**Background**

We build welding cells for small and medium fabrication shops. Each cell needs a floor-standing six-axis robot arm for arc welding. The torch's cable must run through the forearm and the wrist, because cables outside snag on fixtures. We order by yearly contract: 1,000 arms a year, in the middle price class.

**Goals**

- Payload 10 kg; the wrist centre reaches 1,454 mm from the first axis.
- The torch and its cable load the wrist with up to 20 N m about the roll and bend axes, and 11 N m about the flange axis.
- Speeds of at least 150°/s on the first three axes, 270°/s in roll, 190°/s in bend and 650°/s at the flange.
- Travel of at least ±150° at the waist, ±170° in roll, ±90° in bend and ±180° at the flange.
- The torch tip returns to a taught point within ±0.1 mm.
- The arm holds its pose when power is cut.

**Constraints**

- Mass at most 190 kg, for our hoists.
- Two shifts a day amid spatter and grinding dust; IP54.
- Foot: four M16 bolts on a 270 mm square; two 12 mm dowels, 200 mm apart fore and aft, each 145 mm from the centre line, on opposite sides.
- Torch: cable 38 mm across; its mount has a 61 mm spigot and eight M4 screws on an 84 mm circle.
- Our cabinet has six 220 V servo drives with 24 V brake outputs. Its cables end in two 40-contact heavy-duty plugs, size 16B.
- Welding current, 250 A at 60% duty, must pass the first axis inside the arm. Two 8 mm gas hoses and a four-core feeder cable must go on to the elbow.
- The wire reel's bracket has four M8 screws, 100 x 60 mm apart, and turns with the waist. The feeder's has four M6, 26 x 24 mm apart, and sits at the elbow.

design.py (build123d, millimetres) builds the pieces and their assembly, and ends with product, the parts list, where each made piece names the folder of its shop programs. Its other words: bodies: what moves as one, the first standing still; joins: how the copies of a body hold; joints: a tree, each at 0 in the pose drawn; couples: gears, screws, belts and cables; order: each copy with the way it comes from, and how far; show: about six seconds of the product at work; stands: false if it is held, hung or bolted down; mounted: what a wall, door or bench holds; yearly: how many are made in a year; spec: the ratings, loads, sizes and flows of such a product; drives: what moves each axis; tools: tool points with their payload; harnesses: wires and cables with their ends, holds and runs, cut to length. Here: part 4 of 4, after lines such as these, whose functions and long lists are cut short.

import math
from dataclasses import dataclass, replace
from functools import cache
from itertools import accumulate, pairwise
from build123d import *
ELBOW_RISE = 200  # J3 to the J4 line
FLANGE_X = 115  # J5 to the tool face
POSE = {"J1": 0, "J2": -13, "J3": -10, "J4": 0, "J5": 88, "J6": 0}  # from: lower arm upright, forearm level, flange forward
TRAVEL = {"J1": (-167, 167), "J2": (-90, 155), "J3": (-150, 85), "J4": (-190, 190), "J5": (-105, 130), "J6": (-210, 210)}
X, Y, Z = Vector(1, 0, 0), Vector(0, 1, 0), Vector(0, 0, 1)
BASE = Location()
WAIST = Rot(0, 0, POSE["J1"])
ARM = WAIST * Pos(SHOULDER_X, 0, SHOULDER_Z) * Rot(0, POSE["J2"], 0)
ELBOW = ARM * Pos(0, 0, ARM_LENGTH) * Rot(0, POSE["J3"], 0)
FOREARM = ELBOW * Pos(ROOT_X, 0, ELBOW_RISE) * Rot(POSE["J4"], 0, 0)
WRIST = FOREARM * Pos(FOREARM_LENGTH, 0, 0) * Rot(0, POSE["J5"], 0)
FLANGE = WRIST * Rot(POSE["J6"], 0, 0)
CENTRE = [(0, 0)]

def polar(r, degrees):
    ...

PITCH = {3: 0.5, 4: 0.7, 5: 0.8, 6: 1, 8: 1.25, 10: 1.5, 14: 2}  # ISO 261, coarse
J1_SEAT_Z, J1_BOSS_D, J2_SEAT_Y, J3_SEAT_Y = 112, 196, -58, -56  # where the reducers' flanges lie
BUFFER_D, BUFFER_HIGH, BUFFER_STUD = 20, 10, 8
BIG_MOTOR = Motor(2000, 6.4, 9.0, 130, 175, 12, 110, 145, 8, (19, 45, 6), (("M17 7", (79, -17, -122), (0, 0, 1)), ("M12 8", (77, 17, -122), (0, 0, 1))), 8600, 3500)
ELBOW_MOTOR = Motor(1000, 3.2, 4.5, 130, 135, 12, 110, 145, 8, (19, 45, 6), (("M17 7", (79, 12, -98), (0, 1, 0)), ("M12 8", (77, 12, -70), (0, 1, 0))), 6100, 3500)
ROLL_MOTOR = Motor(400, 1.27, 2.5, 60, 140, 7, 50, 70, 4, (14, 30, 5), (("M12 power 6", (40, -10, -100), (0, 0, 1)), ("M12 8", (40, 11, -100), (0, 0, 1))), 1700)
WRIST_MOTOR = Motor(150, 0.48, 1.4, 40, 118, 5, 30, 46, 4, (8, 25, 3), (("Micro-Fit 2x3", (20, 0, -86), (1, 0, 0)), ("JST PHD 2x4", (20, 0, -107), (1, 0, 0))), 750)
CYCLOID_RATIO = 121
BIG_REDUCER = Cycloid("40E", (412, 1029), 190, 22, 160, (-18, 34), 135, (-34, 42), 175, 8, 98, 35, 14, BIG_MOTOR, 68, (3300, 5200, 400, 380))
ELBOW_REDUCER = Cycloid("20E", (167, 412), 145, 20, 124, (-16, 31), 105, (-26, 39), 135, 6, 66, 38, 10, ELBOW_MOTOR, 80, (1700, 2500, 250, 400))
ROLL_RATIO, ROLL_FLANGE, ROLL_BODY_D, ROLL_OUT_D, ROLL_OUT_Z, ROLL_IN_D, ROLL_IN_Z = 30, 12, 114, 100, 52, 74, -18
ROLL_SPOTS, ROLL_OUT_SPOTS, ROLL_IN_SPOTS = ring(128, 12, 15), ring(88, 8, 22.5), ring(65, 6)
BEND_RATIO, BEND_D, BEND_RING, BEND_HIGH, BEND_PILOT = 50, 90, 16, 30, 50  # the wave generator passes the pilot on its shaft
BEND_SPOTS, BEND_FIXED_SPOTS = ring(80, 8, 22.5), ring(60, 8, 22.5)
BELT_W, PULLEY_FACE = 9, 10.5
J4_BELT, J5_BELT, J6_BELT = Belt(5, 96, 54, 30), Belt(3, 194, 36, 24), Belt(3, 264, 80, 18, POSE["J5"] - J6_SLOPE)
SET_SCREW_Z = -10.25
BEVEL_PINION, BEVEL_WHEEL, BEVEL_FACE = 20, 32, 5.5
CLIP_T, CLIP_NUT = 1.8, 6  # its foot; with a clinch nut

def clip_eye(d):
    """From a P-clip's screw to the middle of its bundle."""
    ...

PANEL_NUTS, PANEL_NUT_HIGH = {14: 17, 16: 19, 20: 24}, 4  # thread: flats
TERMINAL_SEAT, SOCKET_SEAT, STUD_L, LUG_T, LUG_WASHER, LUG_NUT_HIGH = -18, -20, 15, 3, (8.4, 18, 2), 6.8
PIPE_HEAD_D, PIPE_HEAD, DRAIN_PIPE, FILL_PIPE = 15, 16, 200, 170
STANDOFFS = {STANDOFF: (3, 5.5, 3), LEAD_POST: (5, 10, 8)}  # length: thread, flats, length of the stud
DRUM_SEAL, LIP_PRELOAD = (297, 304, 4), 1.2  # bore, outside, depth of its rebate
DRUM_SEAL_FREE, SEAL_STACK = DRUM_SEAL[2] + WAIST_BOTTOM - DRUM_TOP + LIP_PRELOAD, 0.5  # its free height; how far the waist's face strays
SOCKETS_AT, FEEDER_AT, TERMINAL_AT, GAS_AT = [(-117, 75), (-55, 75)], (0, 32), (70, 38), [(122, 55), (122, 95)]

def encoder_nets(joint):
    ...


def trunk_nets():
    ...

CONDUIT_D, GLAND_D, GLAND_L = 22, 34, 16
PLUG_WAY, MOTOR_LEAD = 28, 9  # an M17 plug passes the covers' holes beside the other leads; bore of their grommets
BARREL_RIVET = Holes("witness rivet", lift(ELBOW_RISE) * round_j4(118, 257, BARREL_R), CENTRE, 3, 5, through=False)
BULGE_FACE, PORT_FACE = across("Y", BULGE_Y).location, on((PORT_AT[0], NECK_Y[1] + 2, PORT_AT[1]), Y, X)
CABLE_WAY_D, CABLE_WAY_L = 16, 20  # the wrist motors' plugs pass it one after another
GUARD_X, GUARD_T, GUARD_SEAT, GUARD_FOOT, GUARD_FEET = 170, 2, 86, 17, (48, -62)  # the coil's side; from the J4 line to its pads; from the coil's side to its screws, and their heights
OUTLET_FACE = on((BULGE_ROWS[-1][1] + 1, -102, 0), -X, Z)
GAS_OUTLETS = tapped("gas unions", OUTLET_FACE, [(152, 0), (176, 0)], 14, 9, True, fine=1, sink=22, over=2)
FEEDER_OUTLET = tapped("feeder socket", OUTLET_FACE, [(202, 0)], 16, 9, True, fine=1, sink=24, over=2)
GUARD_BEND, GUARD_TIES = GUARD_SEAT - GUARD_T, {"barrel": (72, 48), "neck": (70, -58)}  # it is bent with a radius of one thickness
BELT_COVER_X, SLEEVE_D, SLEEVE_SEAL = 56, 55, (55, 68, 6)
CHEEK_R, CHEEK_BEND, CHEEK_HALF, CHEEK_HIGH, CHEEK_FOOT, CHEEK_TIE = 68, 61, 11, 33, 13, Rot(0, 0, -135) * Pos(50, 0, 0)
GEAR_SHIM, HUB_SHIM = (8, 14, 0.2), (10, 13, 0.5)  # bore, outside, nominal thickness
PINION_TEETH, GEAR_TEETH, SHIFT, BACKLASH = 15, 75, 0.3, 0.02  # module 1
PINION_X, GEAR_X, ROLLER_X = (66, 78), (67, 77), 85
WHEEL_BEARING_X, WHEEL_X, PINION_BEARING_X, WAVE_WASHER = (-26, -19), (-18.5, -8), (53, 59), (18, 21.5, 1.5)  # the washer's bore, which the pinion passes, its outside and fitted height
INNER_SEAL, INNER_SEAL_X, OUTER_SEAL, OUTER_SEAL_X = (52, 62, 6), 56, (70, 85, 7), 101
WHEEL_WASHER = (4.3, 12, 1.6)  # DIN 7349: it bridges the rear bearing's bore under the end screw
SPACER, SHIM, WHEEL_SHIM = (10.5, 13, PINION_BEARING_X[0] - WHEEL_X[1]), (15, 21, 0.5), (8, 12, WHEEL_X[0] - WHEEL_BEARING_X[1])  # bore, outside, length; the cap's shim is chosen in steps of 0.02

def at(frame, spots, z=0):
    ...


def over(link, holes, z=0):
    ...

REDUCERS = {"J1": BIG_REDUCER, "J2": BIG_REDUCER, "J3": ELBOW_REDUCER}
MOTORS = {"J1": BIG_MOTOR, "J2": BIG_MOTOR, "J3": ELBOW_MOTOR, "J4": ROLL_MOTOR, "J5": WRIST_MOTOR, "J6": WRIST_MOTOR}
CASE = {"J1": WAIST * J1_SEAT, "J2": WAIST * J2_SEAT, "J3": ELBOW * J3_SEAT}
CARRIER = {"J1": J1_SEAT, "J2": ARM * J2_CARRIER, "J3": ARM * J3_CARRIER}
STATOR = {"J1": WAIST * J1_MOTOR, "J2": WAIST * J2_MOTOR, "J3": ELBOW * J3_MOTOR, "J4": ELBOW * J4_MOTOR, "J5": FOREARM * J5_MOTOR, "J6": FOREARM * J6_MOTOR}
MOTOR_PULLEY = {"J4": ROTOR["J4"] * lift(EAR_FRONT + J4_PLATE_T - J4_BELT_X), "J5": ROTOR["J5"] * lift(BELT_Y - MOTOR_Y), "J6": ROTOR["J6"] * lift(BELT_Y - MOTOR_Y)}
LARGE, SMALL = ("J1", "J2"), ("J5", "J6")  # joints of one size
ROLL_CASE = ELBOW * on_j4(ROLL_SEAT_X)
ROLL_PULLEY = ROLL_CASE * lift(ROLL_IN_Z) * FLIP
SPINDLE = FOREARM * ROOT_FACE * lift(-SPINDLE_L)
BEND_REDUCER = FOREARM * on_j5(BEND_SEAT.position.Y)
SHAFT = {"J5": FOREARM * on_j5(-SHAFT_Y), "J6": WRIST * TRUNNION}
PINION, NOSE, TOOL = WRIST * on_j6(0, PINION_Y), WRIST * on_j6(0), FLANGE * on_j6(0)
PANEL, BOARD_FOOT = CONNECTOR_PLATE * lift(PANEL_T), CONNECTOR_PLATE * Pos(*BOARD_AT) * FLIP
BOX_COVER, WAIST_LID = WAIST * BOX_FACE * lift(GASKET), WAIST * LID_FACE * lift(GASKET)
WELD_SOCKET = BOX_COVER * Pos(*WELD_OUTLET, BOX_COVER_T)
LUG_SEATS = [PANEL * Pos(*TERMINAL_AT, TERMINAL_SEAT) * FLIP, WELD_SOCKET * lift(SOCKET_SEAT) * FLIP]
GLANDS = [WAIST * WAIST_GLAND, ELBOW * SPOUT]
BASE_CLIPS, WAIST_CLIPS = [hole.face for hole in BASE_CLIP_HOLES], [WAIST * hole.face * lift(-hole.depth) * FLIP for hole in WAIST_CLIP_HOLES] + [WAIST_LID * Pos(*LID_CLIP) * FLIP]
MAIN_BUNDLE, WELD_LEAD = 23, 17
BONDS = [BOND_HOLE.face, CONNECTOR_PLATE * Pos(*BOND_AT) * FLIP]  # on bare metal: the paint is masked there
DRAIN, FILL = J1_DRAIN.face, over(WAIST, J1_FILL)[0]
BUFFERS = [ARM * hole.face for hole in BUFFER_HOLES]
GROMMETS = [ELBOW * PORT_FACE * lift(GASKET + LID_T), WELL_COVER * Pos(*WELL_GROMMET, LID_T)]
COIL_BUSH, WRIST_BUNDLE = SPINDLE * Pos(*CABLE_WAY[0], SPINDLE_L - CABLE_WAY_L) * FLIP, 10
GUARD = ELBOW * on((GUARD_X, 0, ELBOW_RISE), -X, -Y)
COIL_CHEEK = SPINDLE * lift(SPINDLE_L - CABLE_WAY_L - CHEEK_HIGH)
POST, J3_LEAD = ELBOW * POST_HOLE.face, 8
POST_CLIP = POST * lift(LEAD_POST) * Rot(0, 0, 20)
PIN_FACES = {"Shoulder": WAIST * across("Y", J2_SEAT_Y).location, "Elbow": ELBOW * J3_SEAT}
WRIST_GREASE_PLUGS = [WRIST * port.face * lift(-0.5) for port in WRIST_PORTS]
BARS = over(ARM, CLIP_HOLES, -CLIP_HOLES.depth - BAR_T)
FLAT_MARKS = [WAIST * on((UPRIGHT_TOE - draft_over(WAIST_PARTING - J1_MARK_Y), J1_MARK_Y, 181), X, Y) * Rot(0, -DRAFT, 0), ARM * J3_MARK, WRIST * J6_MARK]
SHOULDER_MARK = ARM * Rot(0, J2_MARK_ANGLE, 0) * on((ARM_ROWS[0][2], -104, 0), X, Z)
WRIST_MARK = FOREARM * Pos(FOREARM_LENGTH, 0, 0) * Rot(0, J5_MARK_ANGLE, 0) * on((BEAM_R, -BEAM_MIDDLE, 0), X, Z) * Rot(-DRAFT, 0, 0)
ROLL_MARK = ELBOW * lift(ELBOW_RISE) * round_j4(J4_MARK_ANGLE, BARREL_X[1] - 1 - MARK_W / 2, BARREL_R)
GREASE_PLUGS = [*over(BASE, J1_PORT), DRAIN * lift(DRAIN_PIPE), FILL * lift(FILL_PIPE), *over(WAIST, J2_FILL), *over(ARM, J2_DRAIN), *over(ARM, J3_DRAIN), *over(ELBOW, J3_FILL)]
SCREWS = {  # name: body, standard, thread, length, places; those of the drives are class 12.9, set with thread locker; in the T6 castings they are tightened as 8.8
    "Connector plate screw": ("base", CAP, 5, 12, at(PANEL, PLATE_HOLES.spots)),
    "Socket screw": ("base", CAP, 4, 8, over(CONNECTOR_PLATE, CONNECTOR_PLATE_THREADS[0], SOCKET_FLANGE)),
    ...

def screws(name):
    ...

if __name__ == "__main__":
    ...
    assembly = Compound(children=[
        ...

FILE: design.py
        *screws("J3 carrier screw"),  # J3 carrier screw
        *screws("Cable clip screw"),  # Cable clip screw
        *screws("J3 case screw"),  # J3 case screw
        *screws("J3 motor screw"),  # J3 motor screw
        *screws("J4 case screw"),  # J4 case screw
        *screws("J4 motor screw"),  # J4 motor screw
        *screws("J4 plate screw"),  # J4 plate screw
        *screws("Belt cover screw"),  # Belt cover screw
        *screws("Elbow cover screw"),  # Elbow cover screw
        *screws("Port cover screw"),  # Port cover screw
        *screws("J4 pulley screw"),  # J4 pulley screw
        *screws("Spindle screw"),  # Spindle screw
        *screws("Forearm screw"),  # Forearm screw
        *screws("J5 motor screw"),  # J5 motor screw
        *screws("J6 motor screw"),  # J6 motor screw
        *screws("J5 plate screw"),  # J5 plate screw
        *screws("J6 plate screw"),  # J6 plate screw
        *screws("J5 cap screw"),  # J5 cap screw
        *screws("Right cover screw"),  # Right cover screw
        *screws("Left cover screw"),  # Left cover screw
        *screws("J5 reducer screw"),  # J5 reducer screw
        *screws("Trunnion screw"),  # Trunnion screw
        *screws("Rear cap screw"),  # Rear cap screw
        *screws("Wrist plate screw"),  # Wrist plate screw
        *screws("Flange screw"),  # Flange screw
        *screws("J1 gear screw"),  # J1 gear screw
        *screws("J2 gear screw"),  # J2 gear screw
        *screws("J3 gear screw"),  # J3 gear screw
        *screws("J5 end screw"),  # J5 end screw
        *screws("J6 end screw"),  # J6 end screw
        *screws("Generator end screw"),  # Generator end screw
        *screws("Bevel end screw"),  # Bevel end screw
        *screws("Wheel end screw"),  # Wheel end screw
        *screws("Stop cap screw"),  # Stop cap screw
        *screws("Coil guard screw"),  # Coil guard screw
        *screws("Post clip screw"),  # Post clip screw
        *screws("Coil cheek screw"),  # Coil cheek screw
    ])


# ---------------------------------------------------------------- the list of pieces
def point(frame, *where):
    return [round(c, 3) for c in (frame * Pos(*where or (0, 0, 0))).position]


def way(frame, along=Z):
    return [round(c, 6) for c in (frame * Pos(along)).position - frame.position]


def copies(name, *numbers):
    return [f"{name}-{n}" for n in numbers or range(1, len(SCREWS[name][4]) + 1)]


def threads(d, z0, z1, spots=CENTRE, male=False, pitch=0):
    return {"threads": [{"male": male, "d": d, "pitch": pitch or PITCH[d], "from": [u, v, z0], "to": [u, v, z1]} for u, v in spots]}


BLUE, BLACK = "#1670e0 paint", "#1c1c1e paint"
MADE = {  # material and finish: pieces
    ("ductile iron", BLUE): ("Base", "Waist", "Lower arm"),
    ("aluminium A356", BLUE): ("Elbow housing", "Elbow cover", "Belt cover", "Forearm", "Right cover", "Left cover", "Wrist housing"),  # the two housings and the forearm are heat-treated to T6
    ("steel DC01", BLUE): ("Connector plate",),
    ("steel DC01", BLACK): ("Box cover", "Waist lid", "Well cover", "Port cover"),
    ("steel DC01", "dark grey paint"): ("Coil guard", "Coil cheek"),
    ("mild steel S235", "blackened steel"): ("Shoulder stop pin", "Elbow stop pin"),
    ("mild steel S235", "zinc steel"): ("Harness bar", "Roll motor plate", "Wrist motor plate"),
    ("aluminium 5052-H32", "aluminium"): ("Zero plate", "Shoulder zero plate", "Roll zero plate", "Wrist zero plate", "Rating plate"),
    ("aluminium 6061-T6", "aluminium"): ("Roll pulley", "Bend cap", "Wrist plate"),
    ("aluminium 6061-T6", BLUE): ("Rear cap",),
    ("aluminium 6061-T6", BLACK): ("Cable clip",),
    ("steel C45", "steel"): ("Roll spindle", "Roll sleeve", "Pulley shaft", "Trunnion", "Pinion spacer", "Tool flange"),
    ("alloy steel 42CrMo4", "steel"): ("Pinion shaft", "Hollow gear"),
    ("acetal (POM)", "black plastic"): ("Flange sleeve",),
    ("rubber NBR", "black rubber"): ("Base gasket", "Box gasket", "Lid gasket", "Elbow gasket", "Port gasket", "Forearm gasket"),
    ("TPU", "black rubber"): ("Stop cap",),
    ("PET", "black plastic"): ("Floor liner", "Wall liner", "Trough liner"),
    ("foam", "black rubber"): ("Well gasket",),
    ("FR4", "green plastic"): ("Encoder board",),
}
SIZE = {"J1": ("Large", 1), "J2": ("Large", 2), "J3": ("Elbow", 1), "J4": ("Roll", 1), "J5": ("Wrist", 1), "J6": ("Wrist", 2)}  # first word and number of a joint's copies
MOTOR_SHARES = {"stator": 0.56, "rotor": 0.22, "brake": 0.19, "encoder": 0.03}
STEEL, RUBBER = {"material": "steel", "finish": "steel"}, {"material": "rubber NBR", "finish": "black rubber"}
ALUMINIUM, NICKEL = {"material": "aluminium", "finish": "aluminium"}, {"material": "brass", "finish": "nickel"}


def of(joint, *pieces):
    word, number = SIZE[joint]
    return [f"{word} {piece}-{number}" for piece in pieces]


def motor_pieces(word, m):
    name = f"AC servo motor 220 V {m.watts} W {m.torque} N m {m.amps} A 3000 rpm ({m.top_rpm} at most) with oil seal, 24 V brake and 17-bit absolute encoder"
    pieces = {f"{word} motor {part}": {"bought": name, "material": "steel", "finish": BLACK, "grams": round(share * m.grams)} for part, share in MOTOR_SHARES.items()}
    pieces[f"{word} motor rotor"] |= STEEL | (threads(6, m.shaft[1], m.shaft[1] - 18) if m.side > 100 else {})
    return pieces


def reducer_pieces(word, c):
    unit, (case, carrier, bearing, gear) = {"bought": f"cycloidal reducer RV-{c.size}-{CYCLOID_RATIO}", **STEEL}, c.grams
    return {f"{word} reducer case": {**unit, "finish": "#5c5e63 paint", "grams": case}, f"{word} main bearing": {**unit, "grams": bearing}, f"{word} input gear": {**unit, "grams": gear},
            f"{word} reducer carrier": {**unit, "grams": carrier, **threads(c.out_screw, c.carrier[1], c.carrier[1] - 24, c.out_spots)},
            f"{word} case O-ring": {"bought": f"ORING {c.body_d - 4}x2", **RUBBER}}


def bearing_pieces(word, name):
    return {f"{word} bearing {ring_name}": {"bought": name, **STEEL} for ring_name in ("inner", "outer")}


def belt_pieces(joint, b, bore):
    return {f"{joint} belt": {"bought": f"timing belt HTD {b.teeth * b.pitch}-{b.pitch}M-{BELT_W}", "flexible": True, **RUBBER},
            f"{joint} motor pulley": {"bought": f"flanged timing pulley HTD {b.pitch}M {b.driver} teeth, bore {bore} with keyway", **ALUMINIUM,
                                      "threads": [{"male": False, "d": 4, "pitch": PITCH[4], "from": [0, bore / 2 + 5, SET_SCREW_Z], "to": [0, bore / 2, SET_SCREW_Z]}]}}


ROLL_UNIT = {"bought": f"large-bore strain wave reducer, ratio {ROLL_RATIO}, with crossed roller bearing", **STEEL}
BEND_UNIT = {"bought": f"flat strain wave reducer size 20, ratio {BEND_RATIO}, with crossed roller bearing", **STEEL}
PIECES = {
    **{name: {"folder": name.lower().replace(" ", "_"), "material": material, "finish": finish} for (material, finish), names in MADE.items() for name in names},
    **{name: {"bought": f"{standard} M{d}x{length}", "finish": "blackened steel"} for name, (_, standard, d, length, _) in SCREWS.items()},
    **motor_pieces("Large", BIG_MOTOR), **motor_pieces("Elbow", ELBOW_MOTOR), **motor_pieces("Roll", ROLL_MOTOR), **motor_pieces("Wrist", WRIST_MOTOR),
    **reducer_pieces("Large", BIG_REDUCER), **reducer_pieces("Elbow", ELBOW_REDUCER),
    "Roll reducer case": {**ROLL_UNIT, "grams": 1750},
    "Roll flexspline": {**ROLL_UNIT, "grams": 850, **threads(5, ROLL_OUT_Z, ROLL_OUT_Z - 10, ROLL_OUT_SPOTS)},
    "Roll wave generator": {**ROLL_UNIT, "grams": 750, **threads(3, ROLL_IN_Z, ROLL_IN_Z + 7, ROLL_IN_SPOTS)},
    "Bend circular spline": {**BEND_UNIT, "grams": 380, **threads(3, BEND_HIGH, BEND_HIGH - 8, BEND_FIXED_SPOTS)},
    "Bend flexspline": {**BEND_UNIT, "grams": 350},
    "Bend wave generator": {**BEND_UNIT, "grams": 110},
    **bearing_pieces("Roll", "sealed thin-section ball bearing 6824 C3, 120 x 150 x 16"), **bearing_pieces("Support", "sealed thin-section ball bearing 6810 C3, 50 x 65 x 7"),
    **bearing_pieces("Shaft", "sealed ball bearing 6000 C3, 10 x 26 x 8"), **bearing_pieces("Pulley", "sealed ball bearing 6900 C3, 10 x 22 x 6"),  # both rings are pressed
    **bearing_pieces("Pinion", "sealed ball bearing 10 x 22 x 6"), **bearing_pieces("Wheel", "sealed ball bearing 8 x 22 x 7"), **bearing_pieces("Flange", "crossed roller bearing 60 x 90 x 13"),

    **belt_pieces("J4", J4_BELT, ROLL_MOTOR.shaft[0]), **belt_pieces("J5", J5_BELT, WRIST_MOTOR.shaft[0]), **belt_pieces("J6", J6_BELT, WRIST_MOTOR.shaft[0]),
    **{f"{j} pulley": {"bought": f"timing pulley HTD 3M {b.driven} teeth, bore 10 with keyway", **ALUMINIUM} for j, b in (("J5", J5_BELT), ("J6", J6_BELT))},
    "Bevel pinion": {"bought": f"hardened and ground bevel gear module 1, {BEVEL_PINION} teeth, bore 8 with keyway", **STEEL},
    "Bevel wheel": {"bought": f"hardened and ground bevel gear module 1, {BEVEL_WHEEL} teeth, bore 10 with keyway", **STEEL},
    **{name: {"bought": "radial shaft seal NBR {} x {} x {}".format(*size), **RUBBER} for name, size in (("Sleeve seal", SLEEVE_SEAL), ("Inner seal", INNER_SEAL), ("Flange seal", OUTER_SEAL))},
    "Motor O-ring": {"bought": f"ORING {BIG_MOTOR.pilot - 4}x2", **RUBBER},  # the O-rings are drawn stretched into their grooves
    "Pulley set screw": {"bought": "ISO4026 M4x5"},
    "Shaft key": {"bought": "parallel key DIN 6885 B 2 x 2 x 8", **STEEL},
    **{name: {"bought": "parallel key DIN 6885 A 3 x 3 x 10", **STEEL} for name in ("Pulley key", "Pinion key")},
    "End washer": {"bought": "penny washer 3.2 x 12 x 1", **STEEL},
    "Pulley washer": {"bought": "penny washer 4.3 x 15 x 1", **STEEL},
    "Wheel washer": {"bought": "heavy washer DIN 7349, {} x {} x {}".format(*WHEEL_WASHER), **STEEL},
    "Wave washer": {"bought": "wave spring washer {} x {} x 0.25, 2.5 high when free".format(*WAVE_WASHER), "material": "spring steel", "finish": "steel", "flexible": True},
    "Stop cap washer": {"bought": "ISO7089 M8"},
    "Lug washer": {"bought": "conical spring washer DIN 6796 8, drawn flat", "material": "steel", "finish": "zinc steel"},
    "Lug nut": {"bought": "ISO4032 M8"},
    "Wrist grease plug": {"bought": "ISO4026 M6x6", "finish": "blackened steel"},  # set with thread sealant
    **{name: {"bought": "shim ring {} x {} x {}, steel".format(*size), **STEEL} for name, size in (("Pinion shim", SHIM), ("Gear shim", GEAR_SHIM), ("Hub shim", HUB_SHIM), ("Wheel shim", WHEEL_SHIM))},
    "Earth lock washer": {"bought": "serrated lock washer DIN 6798 A 5.3", "material": "steel", "finish": "zinc steel"},
    "Forearm dowel": {"bought": "ISO2338 5x12"},
    "Grease plug": {"bought": "screw plug DIN 906 M10x1", "material": "steel", "finish": "blackened steel", **threads(10, 0, -8, male=True, pitch=1)},
    "Conduit bush": {"bought": f"slit lipped rubber bush {CONDUIT_D} x {GLAND_D} x {GLAND_L}", **RUBBER},
    **{name: {"bought": f"grease extension pipe M10x1, {length} long", "material": "steel", "finish": "zinc steel",
              "threads": threads(10, 0, -8, male=True, pitch=1)["threads"] + threads(10, length, length - 10, pitch=1)["threads"]} for name, length in (("Drain pipe", DRAIN_PIPE), ("Fill pipe", FILL_PIPE))},
    "Drain grommet": {"bought": f"rubber grommet {PIPE_HEAD_D} x 20", **RUBBER},
    "Drum seal": {"bought": f"slewing ring lip seal NBR {DRUM_SEAL[0]} x {DRUM_SEAL[1]}, {DRUM_SEAL_FREE:g} high when free", **RUBBER},
    "Stop buffer": {"bought": f"polyurethane stop buffer {BUFFER_D} x {BUFFER_HIGH}, 90 Shore A, with steel stud M6", "material": "TPU", "finish": "black rubber", **threads(6, 0, -BUFFER_STUD, male=True)},
    "Witness rivet": {"bought": "grooved drive rivet ISO 8746 3 x 5", **STEEL},
    "Coil bush": {"bought": f"slit lipped rubber bush {WRIST_BUNDLE} x {CABLE_WAY_D} x {CABLE_WAY_L}", **RUBBER},
    "Port grommet": {"bought": f"slit rubber grommet {MOTOR_LEAD} x {PLUG_WAY}", **RUBBER},
    "Welding socket": {"bought": "insulated welding cable panel socket with key, 13 mm pin, M8 stud, 250 A", "material": "brass", "finish": "black plastic", "grams": 45,
                       "threads": threads(20, 0, -8, male=True, pitch=1)["threads"] + threads(8, SOCKET_SEAT, SOCKET_SEAT - STUD_L, male=True)["threads"]},
    "Blind grommet": {"bought": "blind rubber grommet 14", **RUBBER},
    **{name: {"bought": f"cushioned P-clip {d} mm, M5{nut}", "material": "steel", "finish": "zinc steel", "grams": grams, **(threads(5, 0, CLIP_NUT) if nut else {})} for name, d, nut, grams in (
        ("Harness clip", MAIN_BUNDLE, "", 12), ("Lead clip", WELD_LEAD, "", 7), ("Post clip", J3_LEAD, "", 4), ("Waist harness clip", MAIN_BUNDLE, " clinch nut", 14), ("Waist lead clip", WELD_LEAD, " clinch nut", 9))},
    "Cabinet socket": {"bought": "heavy-duty bulkhead connector size 16B, 40 contacts 500 V 16 A, with its flange gasket", **ALUMINIUM, "grams": 190},
    "Feeder socket": {"bought": "circular panel connector M16, 7 contacts 5 A with screw terminals", **NICKEL, "grams": 25, **threads(16, 0, -8, male=True, pitch=1)},
    "Gas union": {"bought": "push-in bulkhead union for 8 mm hose, M14x1", **NICKEL, "grams": 22, **threads(14, 0, -8, male=True, pitch=1)},
    **{f"{name} nut": {"bought": f"panel nut M{d}x1", **NICKEL, **threads(d, 0, PANEL_NUT_HIGH, pitch=1)} for name, d in zip(("Gas union", "Feeder socket", "Welding socket"), PANEL_NUTS)},
    "Welding terminal": {"bought": "insulated welding cable panel plug with key, 13 mm pin, M8 stud, 250 A, with its cable coupler", "material": "brass", "finish": "black plastic", "grams": 85, **threads(8, TERMINAL_SEAT, TERMINAL_SEAT - STUD_L, male=True)},
    **{name: {"bought": f"hexagon standoff M{d} x {length}, male and female", **NICKEL, "threads": threads(d, 0, -stud, male=True)["threads"] + threads(d, length, length - 2 * d)["threads"]}
       for name, (length, (d, _, stud)) in zip(("Standoff", "Lead post"), STANDOFFS.items())},
}


# ---------------------------------------------------------------- what moves as one, and how
def first(*names):
    return [f"{name}-1" for name in names]


def motor_body(joint):
    return of(joint, "motor stator", "motor brake", "motor encoder")


def reducer_body(joint):
    word, n = SIZE[joint]
    return of(joint, "reducer case") + copies(f"{word} main bearing", 2 * n - 1, 2 * n)


def drive_body(joint):
    return motor_body(joint) + reducer_body(joint) + of(joint, "case O-ring") + copies("Motor O-ring", joint[1])


def shaft_body(joint):
    n = SIZE[joint][1]
    pieces = "Pulley shaft", "End washer", "Pulley washer", "Shaft key", "Pulley key", "Gear shim", "Hub shim", "Shaft bearing inner", "Pulley bearing inner"
    return [f"{joint} pulley-1", *[f"{piece}-{n}" for piece in pieces]]


BODIES = {
    "base": first("Base"),
    "waist": [*first("Waist", "Box cover", "Welding socket", "Welding socket nut", "Blind grommet", "Waist lid", "Conduit bush", "Zero plate", "Waist harness clip", "Waist lead clip", "Fill pipe",
                     "Well gasket", "Well cover", "Box gasket", "Lid gasket", "Rating plate"), "Waist lead clip-2", "Port grommet-2", "Lug washer-2", "Lug nut-2", *copies("Grease plug", 3, 4), *copies("Shoulder stop pin", 1, 2),
              *drive_body("J1"), *drive_body("J2")],
    "arm": [*first("Lower arm", "Elbow reducer carrier", "Shoulder zero plate"), "Large reducer carrier-2", "Zero plate-2", *copies("Cable clip", 1, 2), *copies("Harness bar", 1, 2), *copies("Grease plug", 5, 6),
            *copies("Stop buffer", 1, 2, 3, 4)],
    "elbow": [*first("Elbow housing", "Elbow gasket", "Elbow cover", "Port cover", "Port grommet", "Roll motor plate", "J4 belt", "Roll reducer case", "Roll bearing outer", "Belt cover", "Sleeve seal"),
              "Roll zero plate-1", "Witness rivet-1", "Conduit bush-2", "Coil guard-1", "Port gasket-1", "Feeder socket-2", "Grease plug-7", *copies("Gas union", 3, 4),
              *first("Lead post", "Post clip"), *copies("Elbow stop pin", 1, 2), *drive_body("J3"), *motor_body("J4")],
    "forearm": [*first("Forearm", "Right cover", "Left cover", "Roll flexspline", "Roll spindle", "Roll sleeve", "Coil bush", "Forearm dowel", "Roll bearing inner", "J5 belt", "J6 belt", "Bend cap", "Bend circular spline",
                       "Support bearing outer", "Wrist zero plate", "Coil cheek", "Trough liner"),
                *copies("Forearm gasket", 1, 2), *copies("Wrist motor plate", 1, 2), *first("Shaft bearing outer", "Pulley bearing outer"), *motor_body("J5"), *motor_body("J6")],
    "wrist": [*first("Wrist housing", "Bend flexspline", "Trunnion", "Support bearing inner", "Pinion shim", "Rear cap", "Inner seal", "Flange bearing outer", "Wrist plate", "Flange seal"), "Zero plate-3",
              "Shaft bearing outer-2", "Pulley bearing outer-2", *first("Pinion bearing outer", "Wheel bearing outer", "Wave washer"), *copies("Wrist grease plug", 1, 2, 3, 4)],
    "flange": first("Tool flange", "Hollow gear", "Flange sleeve", "Flange bearing inner"),
    **{f"{j} rotor": of(j, "motor rotor", "input gear") for j in REDUCERS},
    **{f"{j} rotor": [*of(j, "motor rotor"), f"{j} motor pulley-1", f"Pulley set screw-{n}"] for n, j in enumerate(MOTOR_PULLEY, 1)},
    "J4 input": first("Roll wave generator", "Roll pulley"),
    "J5 input": first("Bend wave generator") + shaft_body("J5"),
    "J6 input": first("Bevel pinion") + shaft_body("J6"),
    "J6 pinion": first("Pinion shaft", "Bevel wheel", "Pinion key", "Pinion spacer", "Pinion bearing inner", "Wheel bearing inner", "Wheel shim", "Wheel washer"),
}
for screw_name, (screw_body, *_) in SCREWS.items():
    BODIES[screw_body] += copies(screw_name)


def hinge(name, parent, frame):
    return {"name": name, "type": "hinge", "on": parent, "moves": name, "at": point(frame), "axis": way(frame)}


def axis(name, parent, child, frame, where, along):
    return {"name": name, "type": "hinge", "on": parent, "moves": child, "at": point(frame, *where), "axis": way(frame, along), "range": [end - POSE[name] for end in TRAVEL[name]]}


JOINTS = [
    axis("J1", "base", "waist", WAIST, (0, 0, J1_SEAT_Z), Z), axis("J2", "waist", "arm", ARM, (0, J2_SEAT_Y, 0), Y), axis("J3", "arm", "elbow", ELBOW, (0, J3_SEAT_Y, 0), Y),
    axis("J4", "elbow", "forearm", FOREARM, (0, 0, 0), X), axis("J5", "forearm", "wrist", WRIST, (0, 0, 0), Y), axis("J6", "wrist", "flange", FLANGE, (ROLLER_X, 0, 0), X),
    *[hinge(f"{j} rotor", parent, STATOR[j]) for j, parent in zip(MOTORS, ("waist", "waist", "elbow", "elbow", "forearm", "forearm"))],
    hinge("J4 input", "elbow", ROLL_CASE), hinge("J5 input", "forearm", SHAFT["J5"]), hinge("J6 input", "wrist", SHAFT["J6"]), hinge("J6 pinion", "wrist", PINION)]
COUPLES = [
    *[{"follows": f"{j} rotor", "drive": j, "ratio": sense * CYCLOID_RATIO, "between": of(j, "input gear", "reducer carrier"), "unit": True} for j, sense in (("J1", 1), ("J2", -1), ("J3", 1))],
    {"follows": "J4 input", "drive": "J4", "ratio": -ROLL_RATIO, "between": first("Roll wave generator", "Roll flexspline"), "unit": True},
    {"follows": "J4 rotor", "drive": "J4 input", "between": first("J4 motor pulley", "Roll pulley"), "belt": "J4 belt-1"},
    {"follows": "J5 input", "drive": "J5", "ratio": BEND_RATIO, "between": first("Bend wave generator", "Bend flexspline"), "unit": True},
    {"follows": "J6 pinion", "drive": "J6", "ratio": -GEAR_TEETH / PINION_TEETH, "between": first("Pinion shaft", "Hollow gear")},
    {"follows": "J6 input", "drive": "J6 pinion", "ratio": BEVEL_WHEEL / BEVEL_PINION, "between": first("Bevel pinion", "Bevel wheel")},
    # The J6 pulley is carried round by the wrist too: J5 turns the flange by an eighth of its angle, which the controller takes out. A couple has one drive
    *[{"follows": f"{j} rotor", "drive": f"{j} input", "between": first(f"{j} motor pulley", f"{j} pulley"), "belt": f"{j} belt-1"} for j in SMALL]]
# J1 to J3 are rated by their reducers. Stretched level with 10 kg, J2 needs about 530 N m and J3 175: half of peak, and more than rated, which is the mean load for 6,000 hours.
# Their motors hold that without end: at 80% efficiency they give 620 and 310 N m.
RATINGS = {"J1": (*BIG_REDUCER.torque, 169), "J2": (*BIG_REDUCER.torque, 169), "J3": (*ELBOW_REDUCER.torque, 169), "J4": (30, 48, 301), "J5": (25, 56, 220), "J6": (15, 30, 743)}  # N m rated and peak, degrees a second
DRIVES = [{"joint": j, "by": of(j, "motor stator", "motor rotor"), "rated": rated, "peak": peak, "speed": speed, "brake": True, **({"with": "J5"} if j == "J6" else {})} for j, (rated, peak, speed) in RATINGS.items()]
SNAPPED = [("Blind grommet-1", "Box cover-1"), ("Conduit bush-1", "Waist-1"), ("Conduit bush-2", "Elbow cover-1"), ("Port grommet-1", "Port cover-1"),
           ("Port grommet-2", "Well cover-1"), ("Drain grommet-1", "Connector plate-1"), ("Coil bush-1", "Roll spindle-1")]
PRESSED = [
    ("Sleeve seal-1", "Belt cover-1"), ("Inner seal-1", "Wrist housing-1"), ("Flange seal-1", "Wrist plate-1"),
    *[(name, "Roll spindle-1") for name in first("Roll bearing inner", "Roll sleeve", "Forearm dowel")],
    ("Drum seal-1", "Base-1"), ("Witness rivet-1", "Elbow housing-1"), ("Support bearing inner-1", "Trunnion-1"),
    *[pair for word in ("Shaft", "Pulley") for n, seat in enumerate(first("Bend cap", "Trunnion"), 1) for pair in ((f"{word} bearing outer-{n}", seat), (f"{word} bearing inner-{n}", f"Pulley shaft-{n}"))],
    *[(name, "Pinion shaft-1") for name in first("Pinion bearing inner", "Wheel bearing inner")],
    *[(pin, seat) for word, seat in zip(PIN_FACES, first("Waist", "Elbow housing")) for pin in copies(f"{word} stop pin", 1, 2)]]
GLUED = [("Zero plate-1", "Waist-1"), ("Shoulder zero plate-1", "Lower arm-1"), ("Zero plate-2", "Lower arm-1"), ("Wrist zero plate-1", "Forearm-1"), ("Zero plate-3", "Wrist housing-1"),
         ("Roll zero plate-1", "Elbow housing-1"), ("Rating plate-1", "Waist lid-1"), ("Floor liner-1", "Base-1"), ("Wall liner-1", "Base-1"), ("Trough liner-1", "Forearm-1")]


# ---------------------------------------------------------------- order of assembly
def put(names, frame=None, travel=0):
    """The copies come down the frame's z; with a negative travel, up it."""
    step = {"put": [names] if isinstance(names, str) else names}
    return {**step, "from": way(frame, Z * math.copysign(1, travel)), "travel": abs(travel)} if travel else step


def fasten(name):
    *_, length, places = SCREWS[name]
    return put(copies(name), places[0], length + 5)


def unit(name, frame, travel, *steps):
    """Built on the bench, then fitted."""
    return {"group": name, "steps": list(steps)}, put(f"@{name}", frame, travel)


def bearing(word, n=1):
    return [f"{word} bearing inner-{n}", f"{word} bearing outer-{n}"]


def fit_reducer(j):
    return *unit(f"{j} reducer", CASE[j], 60, put(reducer_body(j) + of(j, "reducer carrier")), put(of(j, "case O-ring"), CASE[j], -40)), fasten(f"{j} case screw")


def fit_geared_motor(j):
    return *unit(f"{j} motor", STATOR[j], -330, put(motor_body(j) + of(j, "motor rotor")), put(copies("Motor O-ring", j[1]), STATOR[j], 50), put(of(j, "input gear"), STATOR[j], 50),
                 {**fasten(f"{j} gear screw"), "travel": 90}), fasten(f"{j} motor screw")


def fit_belt_motor(j, plate, travel):
    return *unit(f"{j} motor", STATOR[j], travel, put(motor_body(j) + of(j, "motor rotor")), put(plate, STATOR[j], 40), fasten(f"{j} motor screw"), put(f"{j} motor pulley-1", STATOR[j], 30),
                 put(BODIES[f"{j} rotor"][2], MOTOR_PULLEY[j] * Rot(-90, 0, 0), 15)), fasten(f"{j} plate screw")


def fit_shaft(j, gear, screw):
    """The shaft goes into its cap with one bearing, the other follows from outside, and its gear is screwed on before the cap goes into the forearm."""
    n, shaft = SIZE[j][1], SHAFT[j]
    return (*unit(f"{j} shaft", shaft, -40, put(f"Pulley shaft-{n}"), put(bearing("Shaft", n), shaft, -20)), put(bearing("Pulley", n), shaft, 20), put(f"Hub shim-{n}", shaft, 15), put(f"Gear shim-{n}", shaft, -12),
            put([f"Shaft key-{n}"], shaft, -12), put([f"Pulley key-{n}"], shaft * Rot(0, 90, 0), 5), put(gear, shaft, -15), put(f"End washer-{n}", shaft, -10), fasten(screw))


def slip_on(j):
    return {"put": [f"{j} belt-1"], "in_place": "wound"}  # the endless belt is slipped on slack, and tensioned by the motor's plate


def fit_belt(j):
    return put(f"{j} pulley-1", SHAFT[j], 20), put(f"Pulley washer-{SIZE[j][1]}", SHAFT[j], 10), fasten(f"{j} end screw"), slip_on(j)


def fit_each(name, places, *numbers):
    return [put(f"{name}-{n}", places[n - 1], 20) for n in numbers]


def fit_lug(n):
    """The welding lead's lug is screwed on while the plate stands in front of its opening."""
    return put(f"Lug washer-{n}", LUG_SEATS[n - 1], 20), put(f"Lug nut-{n}", LUG_SEATS[n - 1], 20)


def fit_pins(word):
    return put(copies(f"{word} stop pin", 1, 2), PIN_FACES[word], 35)


WRIST_STEPS = [
    put("Wrist housing-1"), put("Inner seal-1", NOSE, 60),
    *unit("J6 output", NOSE, 60, put("Hollow gear-1"), put(bearing("Flange"), NOSE, 25), put("Flange sleeve-1", NOSE, 60)),
    put("Wave washer-1", PINION, -100),
    *unit("J6 pinion", PINION, -120, put("Pinion shaft-1"), put(bearing("Pinion"), PINION, -95), put("Pinion spacer-1", PINION, -90), put("Pinion key-1", PINION * Rot(0, 90, 0), 8),
          put("Bevel wheel-1", PINION, -25), put("Wheel shim-1", PINION, -15), put(bearing("Wheel"), PINION, -15), put("Wheel washer-1", PINION, -10), fasten("Wheel end screw")),
    put("Pinion shim-1", PINION, -15), put("Rear cap-1", PINION, -20), fasten("Rear cap screw"),
    put("Wrist plate-1", NOSE, 25), fasten("Wrist plate screw"), put("Flange seal-1", NOSE, 20), put("Tool flange-1", NOSE, 25), fasten("Flange screw"),
    put(first("Bend flexspline", "Bend circular spline"), BEND_REDUCER, 40), fasten("J5 reducer screw"), *fit_each("Wrist grease plug", WRIST_GREASE_PLUGS, 1, 2, 3, 4)]
UPPER_ARM_STEPS = [
    put("Elbow housing-1"), fit_pins("Elbow"), *fit_reducer("J3"), put(["Feeder socket-2", *copies("Gas union", 3, 4)], ELBOW * OUTLET_FACE, 25),
    put(first("Roll reducer case", "Roll flexspline", "Roll wave generator"), ROLL_CASE, -75), fasten("J4 case screw"), put("Roll pulley-1", ROLL_PULLEY, 20), fasten("J4 pulley screw"),
    *unit("J4 spindle", SPINDLE, 220, put("Roll spindle-1"), put(bearing("Roll"), SPINDLE, -125), put("Roll sleeve-1", SPINDLE, -25), put("Forearm dowel-1", SPINDLE, 15),
          put("Coil cheek-1", COIL_CHEEK * Rot(0, 90, 0), 110), fasten("Coil cheek screw")),
    fasten("Spindle screw"), put("Coil guard-1", ELBOW * BULGE_FACE, 200), fasten("Coil guard screw"), *fit_belt_motor("J4", "Roll motor plate-1", -60), slip_on("J4"),
    put("Belt cover-1", ROLL_CASE, -45), fasten("Belt cover screw"), put("Sleeve seal-1", ROLL_CASE, -15),
    put("Forearm-1", SPINDLE, 20), fasten("Forearm screw"), put("Trough liner-1", SPINDLE, 170), *unit("wrist", SPINDLE, 150, *WRIST_STEPS),
    *unit("J5 input", SHAFT["J5"], 45, put("Bend cap-1"), *fit_shaft("J5", "Bend wave generator-1", "Generator end screw")), fasten("J5 cap screw"),
    *unit("J6 input", SHAFT["J6"], 45, put("Trunnion-1"), put(bearing("Support"), SHAFT["J6"], -25), *fit_shaft("J6", "Bevel pinion-1", "Bevel end screw")),
    fasten("Trunnion screw"),
    *fit_belt_motor("J5", "Wrist motor plate-1", 150), *fit_belt("J5"), *fit_belt_motor("J6", "Wrist motor plate-2", 150), *fit_belt("J6")]
ORDER = [
    put("Base-1"), put("Floor liner-1", BASE, 170), put("Wall liner-1", BASE, 170), put("Drum seal-1", BASE, 20), put("Drain pipe-1", DRAIN, 220),
    put("Stop cap-1", BASE, 30), put("Stop cap washer-1", BASE, 20), fasten("Stop cap screw"),
    *unit("waist", BASE, 120, put("Waist-1"), fit_pins("Shoulder"), *fit_reducer("J1"), *fit_reducer("J2")),
    fasten("J1 carrier screw"), *fit_geared_motor("J1"), *fit_geared_motor("J2"),
    *unit("lower arm", CARRIER["J2"], 60, put("Lower arm-1"),
          *[{"put": [f"Harness bar-{n}"], "path": [way(ARM, move) for move in moves]} for n, moves in ((1, [(16, 40, 0), (0, 0, -75), (0, -80, 0)]), (2, [(10, 40, 0), (0, 0, 95), (0, -80, 0)]))],
          put(copies("Cable clip", 1, 2), BARS[0], 20), fasten("Cable clip screw"), *fit_each("Stop buffer", BUFFERS, 1, 2, 3, 4)),
    fasten("J2 carrier screw"), *unit("upper arm", CARRIER["J3"], -60, *UPPER_ARM_STEPS), fasten("J3 carrier screw"), *fit_geared_motor("J3"),
    put("Fill pipe-1", FILL, 200), *fit_each("Grease plug", GREASE_PLUGS, 1, 2, 3, 4, 5, 6, 7), put("Lead post-1", POST, 20), put("Elbow gasket-1", ELBOW * BULGE_FACE, 20),
    # The harnesses are laid here, finished and tested. Their plugs pass the bare holes, the elbow cover's as it is offered up; the slit bushes and grommets follow.
    put("Coil bush-1", COIL_BUSH, 25), put("Elbow cover-1", ELBOW * BULGE_FACE, 40), fasten("Elbow cover screw"), *fit_each("Conduit bush", GLANDS, 1, 2),
    put("Port gasket-1", GROMMETS[0], 20), put("Port cover-1", GROMMETS[0], 20), fasten("Port cover screw"), put("Port grommet-1", GROMMETS[0], 10),
    put("Post clip-1", POST, 20), fasten("Post clip screw"),
    # Both J1 loops go in through the rear opening with their clips on them; the clips' screws are driven from above, through the lid's opening.
    *[{"put": [f"{clip}-1"], "path": [[0, 0, rise], [-30, side, 0], [-220, 0, 0]]} for clip, rise, side in (("Waist harness clip", -50, -50), ("Waist lead clip", -50, 50), ("Harness clip", 60, -10), ("Lead clip", 60, 10))],
    fasten("Waist clip screw"), fasten("Base clip screw"), put("Earth lock washer-2", BONDS[0], 10), fasten("Base bond screw"),
    put("Base gasket-1", PANEL, 20),
    *unit("connector plate", PANEL, 40, put("Connector plate-1"), put(copies("Cabinet socket", 1, 2), PANEL, 25), fasten("Socket screw"), put(["Feeder socket-1", *copies("Gas union", 1, 2)], PANEL, 25),
          put(["Feeder socket nut-1", *copies("Gas union nut", 1, 2)], PANEL, -20), put("Welding terminal-1", PANEL, 40), fasten("Terminal screw"), *fit_lug(1),
          put("Drain grommet-1", PANEL, 15), put("Earth lock washer-3", BONDS[1], 10), fasten("Plate bond screw"),
          put(copies("Standoff", 1, 2, 3, 4), BOARD_FOOT, 10), put("Encoder board-1", BOARD_FOOT, 20), fasten("Board screw")),
    fasten("Connector plate screw"), put("Earth lock washer-1", BASE, 10), fasten("Earth screw"),
    put("Forearm gasket-1", SHAFT["J5"], 20), put("Right cover-1", SHAFT["J5"], 20), fasten("Right cover screw"),
    put("Forearm gasket-2", SHAFT["J6"], 20), put("Left cover-1", SHAFT["J6"], 20), fasten("Left cover screw"),
    *[{"put": [copy], "path": [way(WAIST, (0, 0, 24)), way(WAIST, (-200, 0, 0))]} for copy in first("Well gasket", "Well cover")], fasten("Well cover screw"), put("Port grommet-2", WAIST, 10),
    put("Lid gasket-1", WAIST, 20), *unit("lid", WAIST, 40, put("Waist lid-1"), put("Waist lead clip-2", WAIST, -20), fasten("Lid clip screw")),
    fasten("Lid screw"), put("Rating plate-1", WAIST, 20), put("Box gasket-1", BOX_COVER, 20),
    *unit("box cover", WELD_SOCKET, 40, put("Box cover-1"), put(first("Welding socket", "Blind grommet"), WELD_SOCKET, 40), put("Welding socket nut-1", WELD_SOCKET, -40), *fit_lug(2)),
    fasten("Box cover screw"),
    *fit_each("Zero plate", FLAT_MARKS, 1, 2, 3), put("Shoulder zero plate-1", SHOULDER_MARK, 20), put("Wrist zero plate-1", WRIST_MARK, 20),
    put("Roll zero plate-1", ROLL_MARK, 20), put("Witness rivet-1", ELBOW * BARREL_RIVET.face, 10)]


# ---------------------------------------------------------------- wiring
def via(frame, *points):
    return [point(frame, *p) for p in points]


def hold(frame, where, along, **by):
    return {**by, "at": point(frame, *where), "along": way(frame, Vector(along).normalized())}


def rear_of(copy, wall, by, place, depth, **more):
    """The inner end of a socket or union."""
    return {"on": wall, "drawn": copy, "by": by, "at": point(place, 0, 0, -depth), "out": way(place, -Z), **more}


def motor_ends(j):
    housings = of(j, "motor brake", "motor encoder" if j in SMALL else "motor brake")
    later = {"after": PLUGGED_AFTER[j]} if j in PLUGGED_AFTER else {}
    return {f"{j} {kind}": {"on": copy, "by": plug, "at": point(STATOR[j], *mouth), "out": way(STATOR[j], out), "row": way(STATOR[j], Y if j in SMALL else X), "keyed": "by the length of its branch", **later}
            for kind, copy, (plug, mouth, out) in zip(("power", "encoder"), housings, MOTORS[j].sockets)}


def motor_wires(j, start, end):
    """Start and end are a plug and the number of its pins that come before."""
    size, brake = POWER_WIRES[j]
    cores = [(phase, size, colour, MOTORS[j].amps) for phase, colour in zip("UVW", ("red", "white", "black"))] + [("PE", size, "green-yellow", 0)]
    cores += [(f"BRAKE{pole}", brake, colour, 0.5) for pole, colour in (("+", "brown"), ("-", "blue"))]
    return [[net if net == "PE" else f"{j}_{net}", *[f"{plug}.{before + pin}" for plug, before in (start, end)], f"{wire} PTFE 600 V flex {colour}", amps] for pin, (net, wire, colour, amps) in enumerate(cores, 1)]


def encoder_cable(j, start, end):
    """The first core is the screen's drain wire."""
    return {"kind": "7x0.14 screened twisted-pair robot cable", "d": 4.6, "from": start[0], "to": end[0],
            "cores": [[net, str(start[1] + pin), str(end[1] + pin), colour, 0.1] for pin, (net, colour) in enumerate(zip(encoder_nets(j), ("green", *CORE_COLOURS)), 1)]}


def wrist_plugs(side, other):
    """The two plug pairs under the elbow's cover, at which the wrist's harness parts from the body's."""
    return {f"wrist {kind}": {"body": "elbow", "mates": f"{other}.wrist {kind}", "by": plug, "at": point(ELBOW, *where), "out": way(ELBOW, Z * side), "row": way(ELBOW, Y)}
            for kind, (plug, where) in WRIST_PLUGS.items()}


def bond(screw, place, out):
    return {"on": f"{screw}-1", "by": "ring M5", "at": point(place, 0, 0, 1), "out": way(place, out), "row": way(place)}


def clipped(copy, place, d):
    return hold(place, clip_eye(d), Y, by=copy)


def bushed(copy, place, depth, along=Z):
    return hold(place, (0, 0, -depth), along, by=copy, after=copy)


def tied_to_guard(name, rise):
    return hold(GUARD, (*GUARD_TIES[name], -5.5), (-1, rise, 0), tie="Coil guard-1")


def sleeved(*stations, cover="braid"):
    return {"via": list(stations), "cover": cover}


POWER_WIRES = {"J1": ("AWG14", "AWG24"), "J2": ("AWG14", "AWG24"), "J3": ("AWG18", "AWG24"), "J4": ("AWG22", "AWG22"), "J5": ("AWG24", "AWG24"), "J6": ("AWG24", "AWG24")}
TAILS = {"J1": (75, 110), "J2": (110, 76), "J3": (74, 77), "J4": (75, 71)}  # from the breakout to the power and the encoder plug
PLUGGED_AFTER = {"J2": "Port grommet-2", "J3": "Port grommet-1", "J4": "Port grommet-1"}  # these plugs first pass a cover
CORE_COLOURS = ("red", "black", "brown", "grey", "blue", "white")
POWER_SOCKET, SIGNAL_SOCKET = at(PANEL, SOCKETS_AT)
J1_LOOP = [(*polar(128, a), z) for a, z in ((85, 35), (14, 96), (80, 156))]  # it rolls on the liners of the base's ring, in a greased sleeve
WELD_LOOP = [(*polar(128, -a), z) for a, z in ((85, 28), (14, 96), (80, 163))]  # the welding lead rolls alone in the ring's other half
# The wrist harness winds and unwinds round the spindle's smooth neck, between its ties on the coil guard and on the coil cheek.
J4_COIL = [(GUARD_X + 6 + 2 * k, -y, ELBOW_RISE + z) for k in range(16) for y, z in [polar(50, 90 + 60 * k)]]
WRIST_PLUGS = {"power": ("Micro-Fit 2x6", (152, -166, 196)), "signal": ("Micro-Fit 2x7", (164, -166, 196))}
BODY_HARNESS = {
    "name": "Body", "after": "Elbow gasket-1",
    "ends": {
        "power": rear_of("Cabinet socket-1", "Connector plate-1", "heavy-duty 40", POWER_SOCKET, 14, amps=16),
        "base bond": bond("Base bond screw", BONDS[0], -X), "plate bond": bond("Plate bond screw", BONDS[1], -Y),
        "feeder in": rear_of("Feeder socket-1", "Connector plate-1", "M17 7", PANEL * Pos(*FEEDER_AT), 16, fitted_in_place=True),  # four screw terminals at each end
        "feeder out": rear_of("Feeder socket-2", "Elbow housing-1", "M17 7", over(ELBOW, FEEDER_OUTLET)[0], 16, fitted_in_place=True),
        **{f"gas {n}": {"on": f"Gas union-{n}", "by": "fitting", "at": point(place, 0, 0, -16), "out": way(place, -Z)} for n, place in enumerate(at(PANEL, GAS_AT) + over(ELBOW, GAS_OUTLETS), 1)},
        **{f"{j} board": {"board": "Encoder board-1", "ref": j, "keyed": "by a numbered sleeve"} for j in MOTORS},
        **{name: end for j in TAILS for name, end in motor_ends(j).items()}, **wrist_plugs(-1, "Wrist")},
    "holds": {
        "board": hold(BASE, (-205, -18, 90), (1, 0.4, -0.4)), "gas": hold(BASE, (-222, -100, 65), (0.7, 0.7, -0.1)), "box": hold(BASE, (-155, 28, 42), (0.8, 0.55, -0.25)),
        "base clip": clipped("Harness clip-1", BASE_CLIPS[0], MAIN_BUNDLE), "waist clip": clipped("Waist harness clip-1", WAIST_CLIPS[0], MAIN_BUNDLE),
        "waist": hold(WAIST, (-116, -32, 202), (0.1, -0.7, 0.7)), "J1": hold(WAIST, (-55, 105, 200), X), "well": bushed("Port grommet-2", GROMMETS[1], 1), "J2": hold(WAIST, (60, 60, 395), (0.2, -0.4, 0.9)),
        **{name: bushed(f"Conduit bush-{n}", place, 6) for n, (name, place) in enumerate(zip(("gland", "spout"), GLANDS), 1)},
        **{f"arm {n}": hold(place, (20, v, -12.5), Y, tie=f"Harness bar-{n}") for n, (place, v) in enumerate(zip(BARS, (13, -13)), 1)},
        "dome": hold(ELBOW, (130, -154, 130), (0.55, 0.1, 0.8)), "outlets": hold(ELBOW, (196, -108, 178), (-1, 0.3, 0)), "port": hold(GROMMETS[0], (0, 0, 28), Z),
        "neck": tied_to_guard("neck", -0.4), "port cover": bushed("Port grommet-1", GROMMETS[0], 1), "post": {**clipped("Post clip-1", POST_CLIP, J3_LEAD), "after": "Post clip-1"},
        "J3": hold(ELBOW, (100, 102, -28), (-0.25, 0.2, -1)), "J4": hold(ELBOW, (118, 122, 112), (0, 0.5, 0.9))},

    "runs": [
        ["power", 165, "box"], ["power", 55, "plate bond"], ["box", 85, "base bond"], ["feeder in", 130, "box"], ["gas 1", 61, "gas"], ["gas 2", 70, "gas"], ["gas", 160, [-185, -5, 42], "box"],
        *[[f"{j} board", length, "board"] for j, length in zip(MOTORS, (68, 65, 64, 63, 64, 66))], ["board", 85, [-185, 10, 70], "box"],
        sleeved("box", 58, "base clip", 622, *via(BASE, *J1_LOOP), "waist clip", 145, "waist", cover="sleeve"),
        sleeved("waist", 315, *via(WAIST, (-130, -50, 255), (-135, 15, 272), (-105, 92, 220)), "J1"), sleeved("J1", 230, *via(WAIST, (20, 108, 205), (48, 86, 270)), "well", 67, "J2", cover="sleeve"),
        # The sleeve is gripped on both sides of J2 and of J3, and bows outward between them.
        sleeved("waist", 330, *via(WAIST, (-112, -105, 232), (-90, -178, 230), (-15, -194, 227)), "gland", 445, *via(GLANDS[0], (45, -18, 80), (100, -32, 170)), *via(ARM, (-32, -176, 120)), "arm 1", 181,
                "arm 2", 375, *via(ARM, (-30, -158, 500), (-8, -196, 590)), "spout", cover="sleeve"),
        ["spout", 41, "dome", 182, *via(ELBOW, (182, -160, 172), (220, -145, 188)), "outlets"], ["outlets", 78, "gas 3"], ["outlets", 70, "gas 4"], ["outlets", 76, "feeder out"],
        sleeved("dome", 125, *via(ELBOW, (168, -128, 158)), "neck", 160, *via(ELBOW, (165, -32, 105), (135, -15, 66)), "port cover", 29, "port", 69, "post", 45, "J3", cover="sleeve"),
        sleeved("port", 95, "J4", cover="sleeve"), ["dome", 70, "wrist power"], ["dome", 73, "wrist signal"],
        # Adhesive-lined shrink closes each breakout, and runs on into the glands of the motor's plugs.
        *[sleeved(j, length, f"{j} {kind}", cover="shrink") for j, lengths in TAILS.items() for kind, length in zip(("power", "encoder"), lengths)]],
    "wires": [
        *[wire for k, j in enumerate(MOTORS) for wire in motor_wires(j, ("power", 6 * k), ("wrist power", 6 * SMALL.index(j)) if j in SMALL else (f"{j} power", 0))],
        *[["PE", f"power.{pin}", f"{end} bond.1", "AWG14 PTFE green-yellow", 0] for pin, end in ((39, "plate"), (40, "base"))]],
    "cables": [
        *[encoder_cable(j, (f"{j} board", 0), ("wrist signal", 7 * SMALL.index(j)) if j in SMALL else (f"{j} encoder", 0)) for j in MOTORS],
        {"kind": "4x0.75 robot cable", "d": 6.3, "from": "feeder in", "to": "feeder out",
         "cores": [[net, str(pin), str(pin), colour, amps] for pin, (net, colour, amps) in enumerate(zip(("FEED+", "FEED-", "VALVE+", "VALVE-"), CORE_COLOURS, (4, 4, 0.3, 0.3)), 1)]},
        *[{"kind": "black PU hose 8x5", "d": 8, "from": f"gas {n}", "to": f"gas {n + 2}"} for n in (1, 2)]]}
WRIST_HARNESS = {
    "name": "Wrist", "after": "Elbow gasket-1",
    "ends": {**wrist_plugs(1, "Body"), **{name: end for j in SMALL for name, end in motor_ends(j).items()}},
    "holds": {"spindle": bushed("Coil bush-1", COIL_BUSH, 8, -Z), "barrel": tied_to_guard("barrel", 0.1), "coil": hold(COIL_CHEEK * CHEEK_TIE, (0, 0, -5.5), -Y, tie="Coil cheek-1"),
              "plugs": hold(ELBOW, (163, -135, 238), (0.15, 1, 0.3)), "forearm": hold(FOREARM, (68, -59, 22), (0.85, 0.1, 0.5))},
    "runs": [["wrist power", 55, "plugs"], ["wrist signal", 51, "plugs"], sleeved("plugs", 66, "barrel", 910, *via(ELBOW, *J4_COIL), "coil", 73, "spindle", 90, "forearm"),
             ["forearm", 115, "J5 power"], ["forearm", 135, "J5 encoder"], ["forearm", 75, "J6 power"], ["forearm", 100, *via(FOREARM, (98, -57, 33), (112, -47, 48)), "J6 encoder"]],
    "wires": [wire for k, j in enumerate(SMALL) for wire in motor_wires(j, ("wrist power", 6 * k), (f"{j} power", 0))],
    "cables": [encoder_cable(j, ("wrist signal", 7 * k), (f"{j} encoder", 0)) for k, j in enumerate(SMALL)]}
WELD_AMPS = round(250 * math.sqrt(0.6))  # 250 A at 60% duty
WELDING_LEAD = {
    "name": "Welding lead", "after": "Elbow gasket-1",
    "ends": {"in": {"on": "Welding terminal-1", "by": "ring M8", "at": point(LUG_SEATS[0]), "out": way(PANEL, -X), "row": way(PANEL, -Z), "amps": 250, "mm2": 50},
             "out": {"on": "Welding socket-1", "by": "ring M8", "at": point(LUG_SEATS[1]), "out": way(WAIST, X), "row": way(WAIST, Y), "amps": 250, "mm2": 50}},
    "holds": {"base clip": clipped("Lead clip-1", BASE_CLIPS[1], WELD_LEAD), "waist clip": clipped("Waist lead clip-1", WAIST_CLIPS[1], WELD_LEAD),
              "lid clip": clipped("Waist lead clip-2", WAIST_CLIPS[2], WELD_LEAD)},
    "runs": [sleeved("in", 198, [-240, -28, 30], [-165, -24, 26], "base clip", 642, *via(BASE, *WELD_LOOP),
                     "waist clip", 250, *via(WAIST, (-124, -42, 172), (-148, 5, 215), (-152, 15, 275)), "lid clip", 245, *via(WAIST, (-125, -90, 280), (-85, -135, 275), (-50, -170, 277)), "out", cover="sleeve")],
    "wires": [["WELD", "in.1", "out.1", "25 mm2 silicone flex black", WELD_AMPS / 2]] * 2}  # two thin leads bend tighter than one; they share a 50 mm2 lug at each end
SIGNAL_TRUNK = {
    "name": "Signal trunk", "after": "Board screw-1",
    "ends": {"socket": rear_of("Cabinet socket-2", "Connector plate-1", "heavy-duty 40", SIGNAL_SOCKET, 14, amps=16, keyed="by coding pins"), "board": {"board": "Encoder board-1", "ref": "J7"}},
    "runs": [sleeved("socket", 128, [-235, 30, 108], "board", cover="twisted")],
    "wires": [[net, f"socket.{pin}", f"board.{pin}", f"AWG24 {colour}", 0.6 if pin < 3 else 0.02] for pin, (net, colour) in enumerate(zip(trunk_nets(), (*CORE_COLOURS[:2], *CORE_COLOURS[4:] * 6, "green")), 1)]}
HARNESSES = [BODY_HARNESS, WRIST_HARNESS, WELDING_LEAD, SIGNAL_TRUNK]

product = {
    "name": "Six-axis hollow-wrist welding robot arm",
    "yearly": 1000,
    "pieces": PIECES,
    "bodies": BODIES,
    "joins": [[*pair, join] for join, pairs in (("press", PRESSED), ("snap", SNAPPED), ("glue", GLUED)) for pair in pairs],
    "joints": JOINTS,
    "couples": COUPLES,
    "drives": DRIVES,
    "tools": [{"on": "Tool flange-1", "at": point(FLANGE, FLANGE_X, 0, 0), "payload_kg": 10}],
    # Supply, all from the cabinet, whose stop circuit cuts the drives and lets the brakes fall in:
    #   220 V three-phase from six servo drives, 9, 9, 4.5, 2.5, 1.4 and 1.4 A, and 24 V, 3 A from six brake outputs: power socket, body harness (and wrist harness), each motor's power plug;
    #   protective earth: power socket to each motor, the connector plate and the base; the encoder cables' screens: encoder board, its standoffs and the signal socket;
    #   5 V, 0.6 A and six data pairs: signal socket, signal trunk, encoder board, one screened cable to each encoder; 3.6 V from the board's cell in the same cables;
    #   24 V, 4 A for the wire feeder, two gas lines and 250 A of welding current at 60% duty: from the connector plate to the elbow and the waist's cable box.
    "harnesses": HARNESSES,
    "order": ORDER,
    "show": [
        {"move": {"J1": -40, "J2": 38, "J3": 12, "J4": 25, "J5": -22, "J6": -110}, "seconds": 1.4},
        {"move": {"J1": -25, "J2": 52, "J3": 14, "J4": 30, "J5": -35, "J6": -110}, "seconds": 0.8},
        {"move": {"J1": 25, "J2": 52, "J3": 14, "J4": -30, "J5": -35, "J6": 110}, "seconds": 2.6, "steady": True},
        {"move": {"J1": 0, "J2": 0, "J3": 0, "J4": 0, "J5": 0, "J6": 0}, "seconds": 1.4}],
    "spec": {"grams": 170000, "ip": 54},  # every wiring room has gaskets and bushes; the harness passes the open lower arm in a closed sleeve
    "stands": False,
    "mounted": ["Base-1"],
}
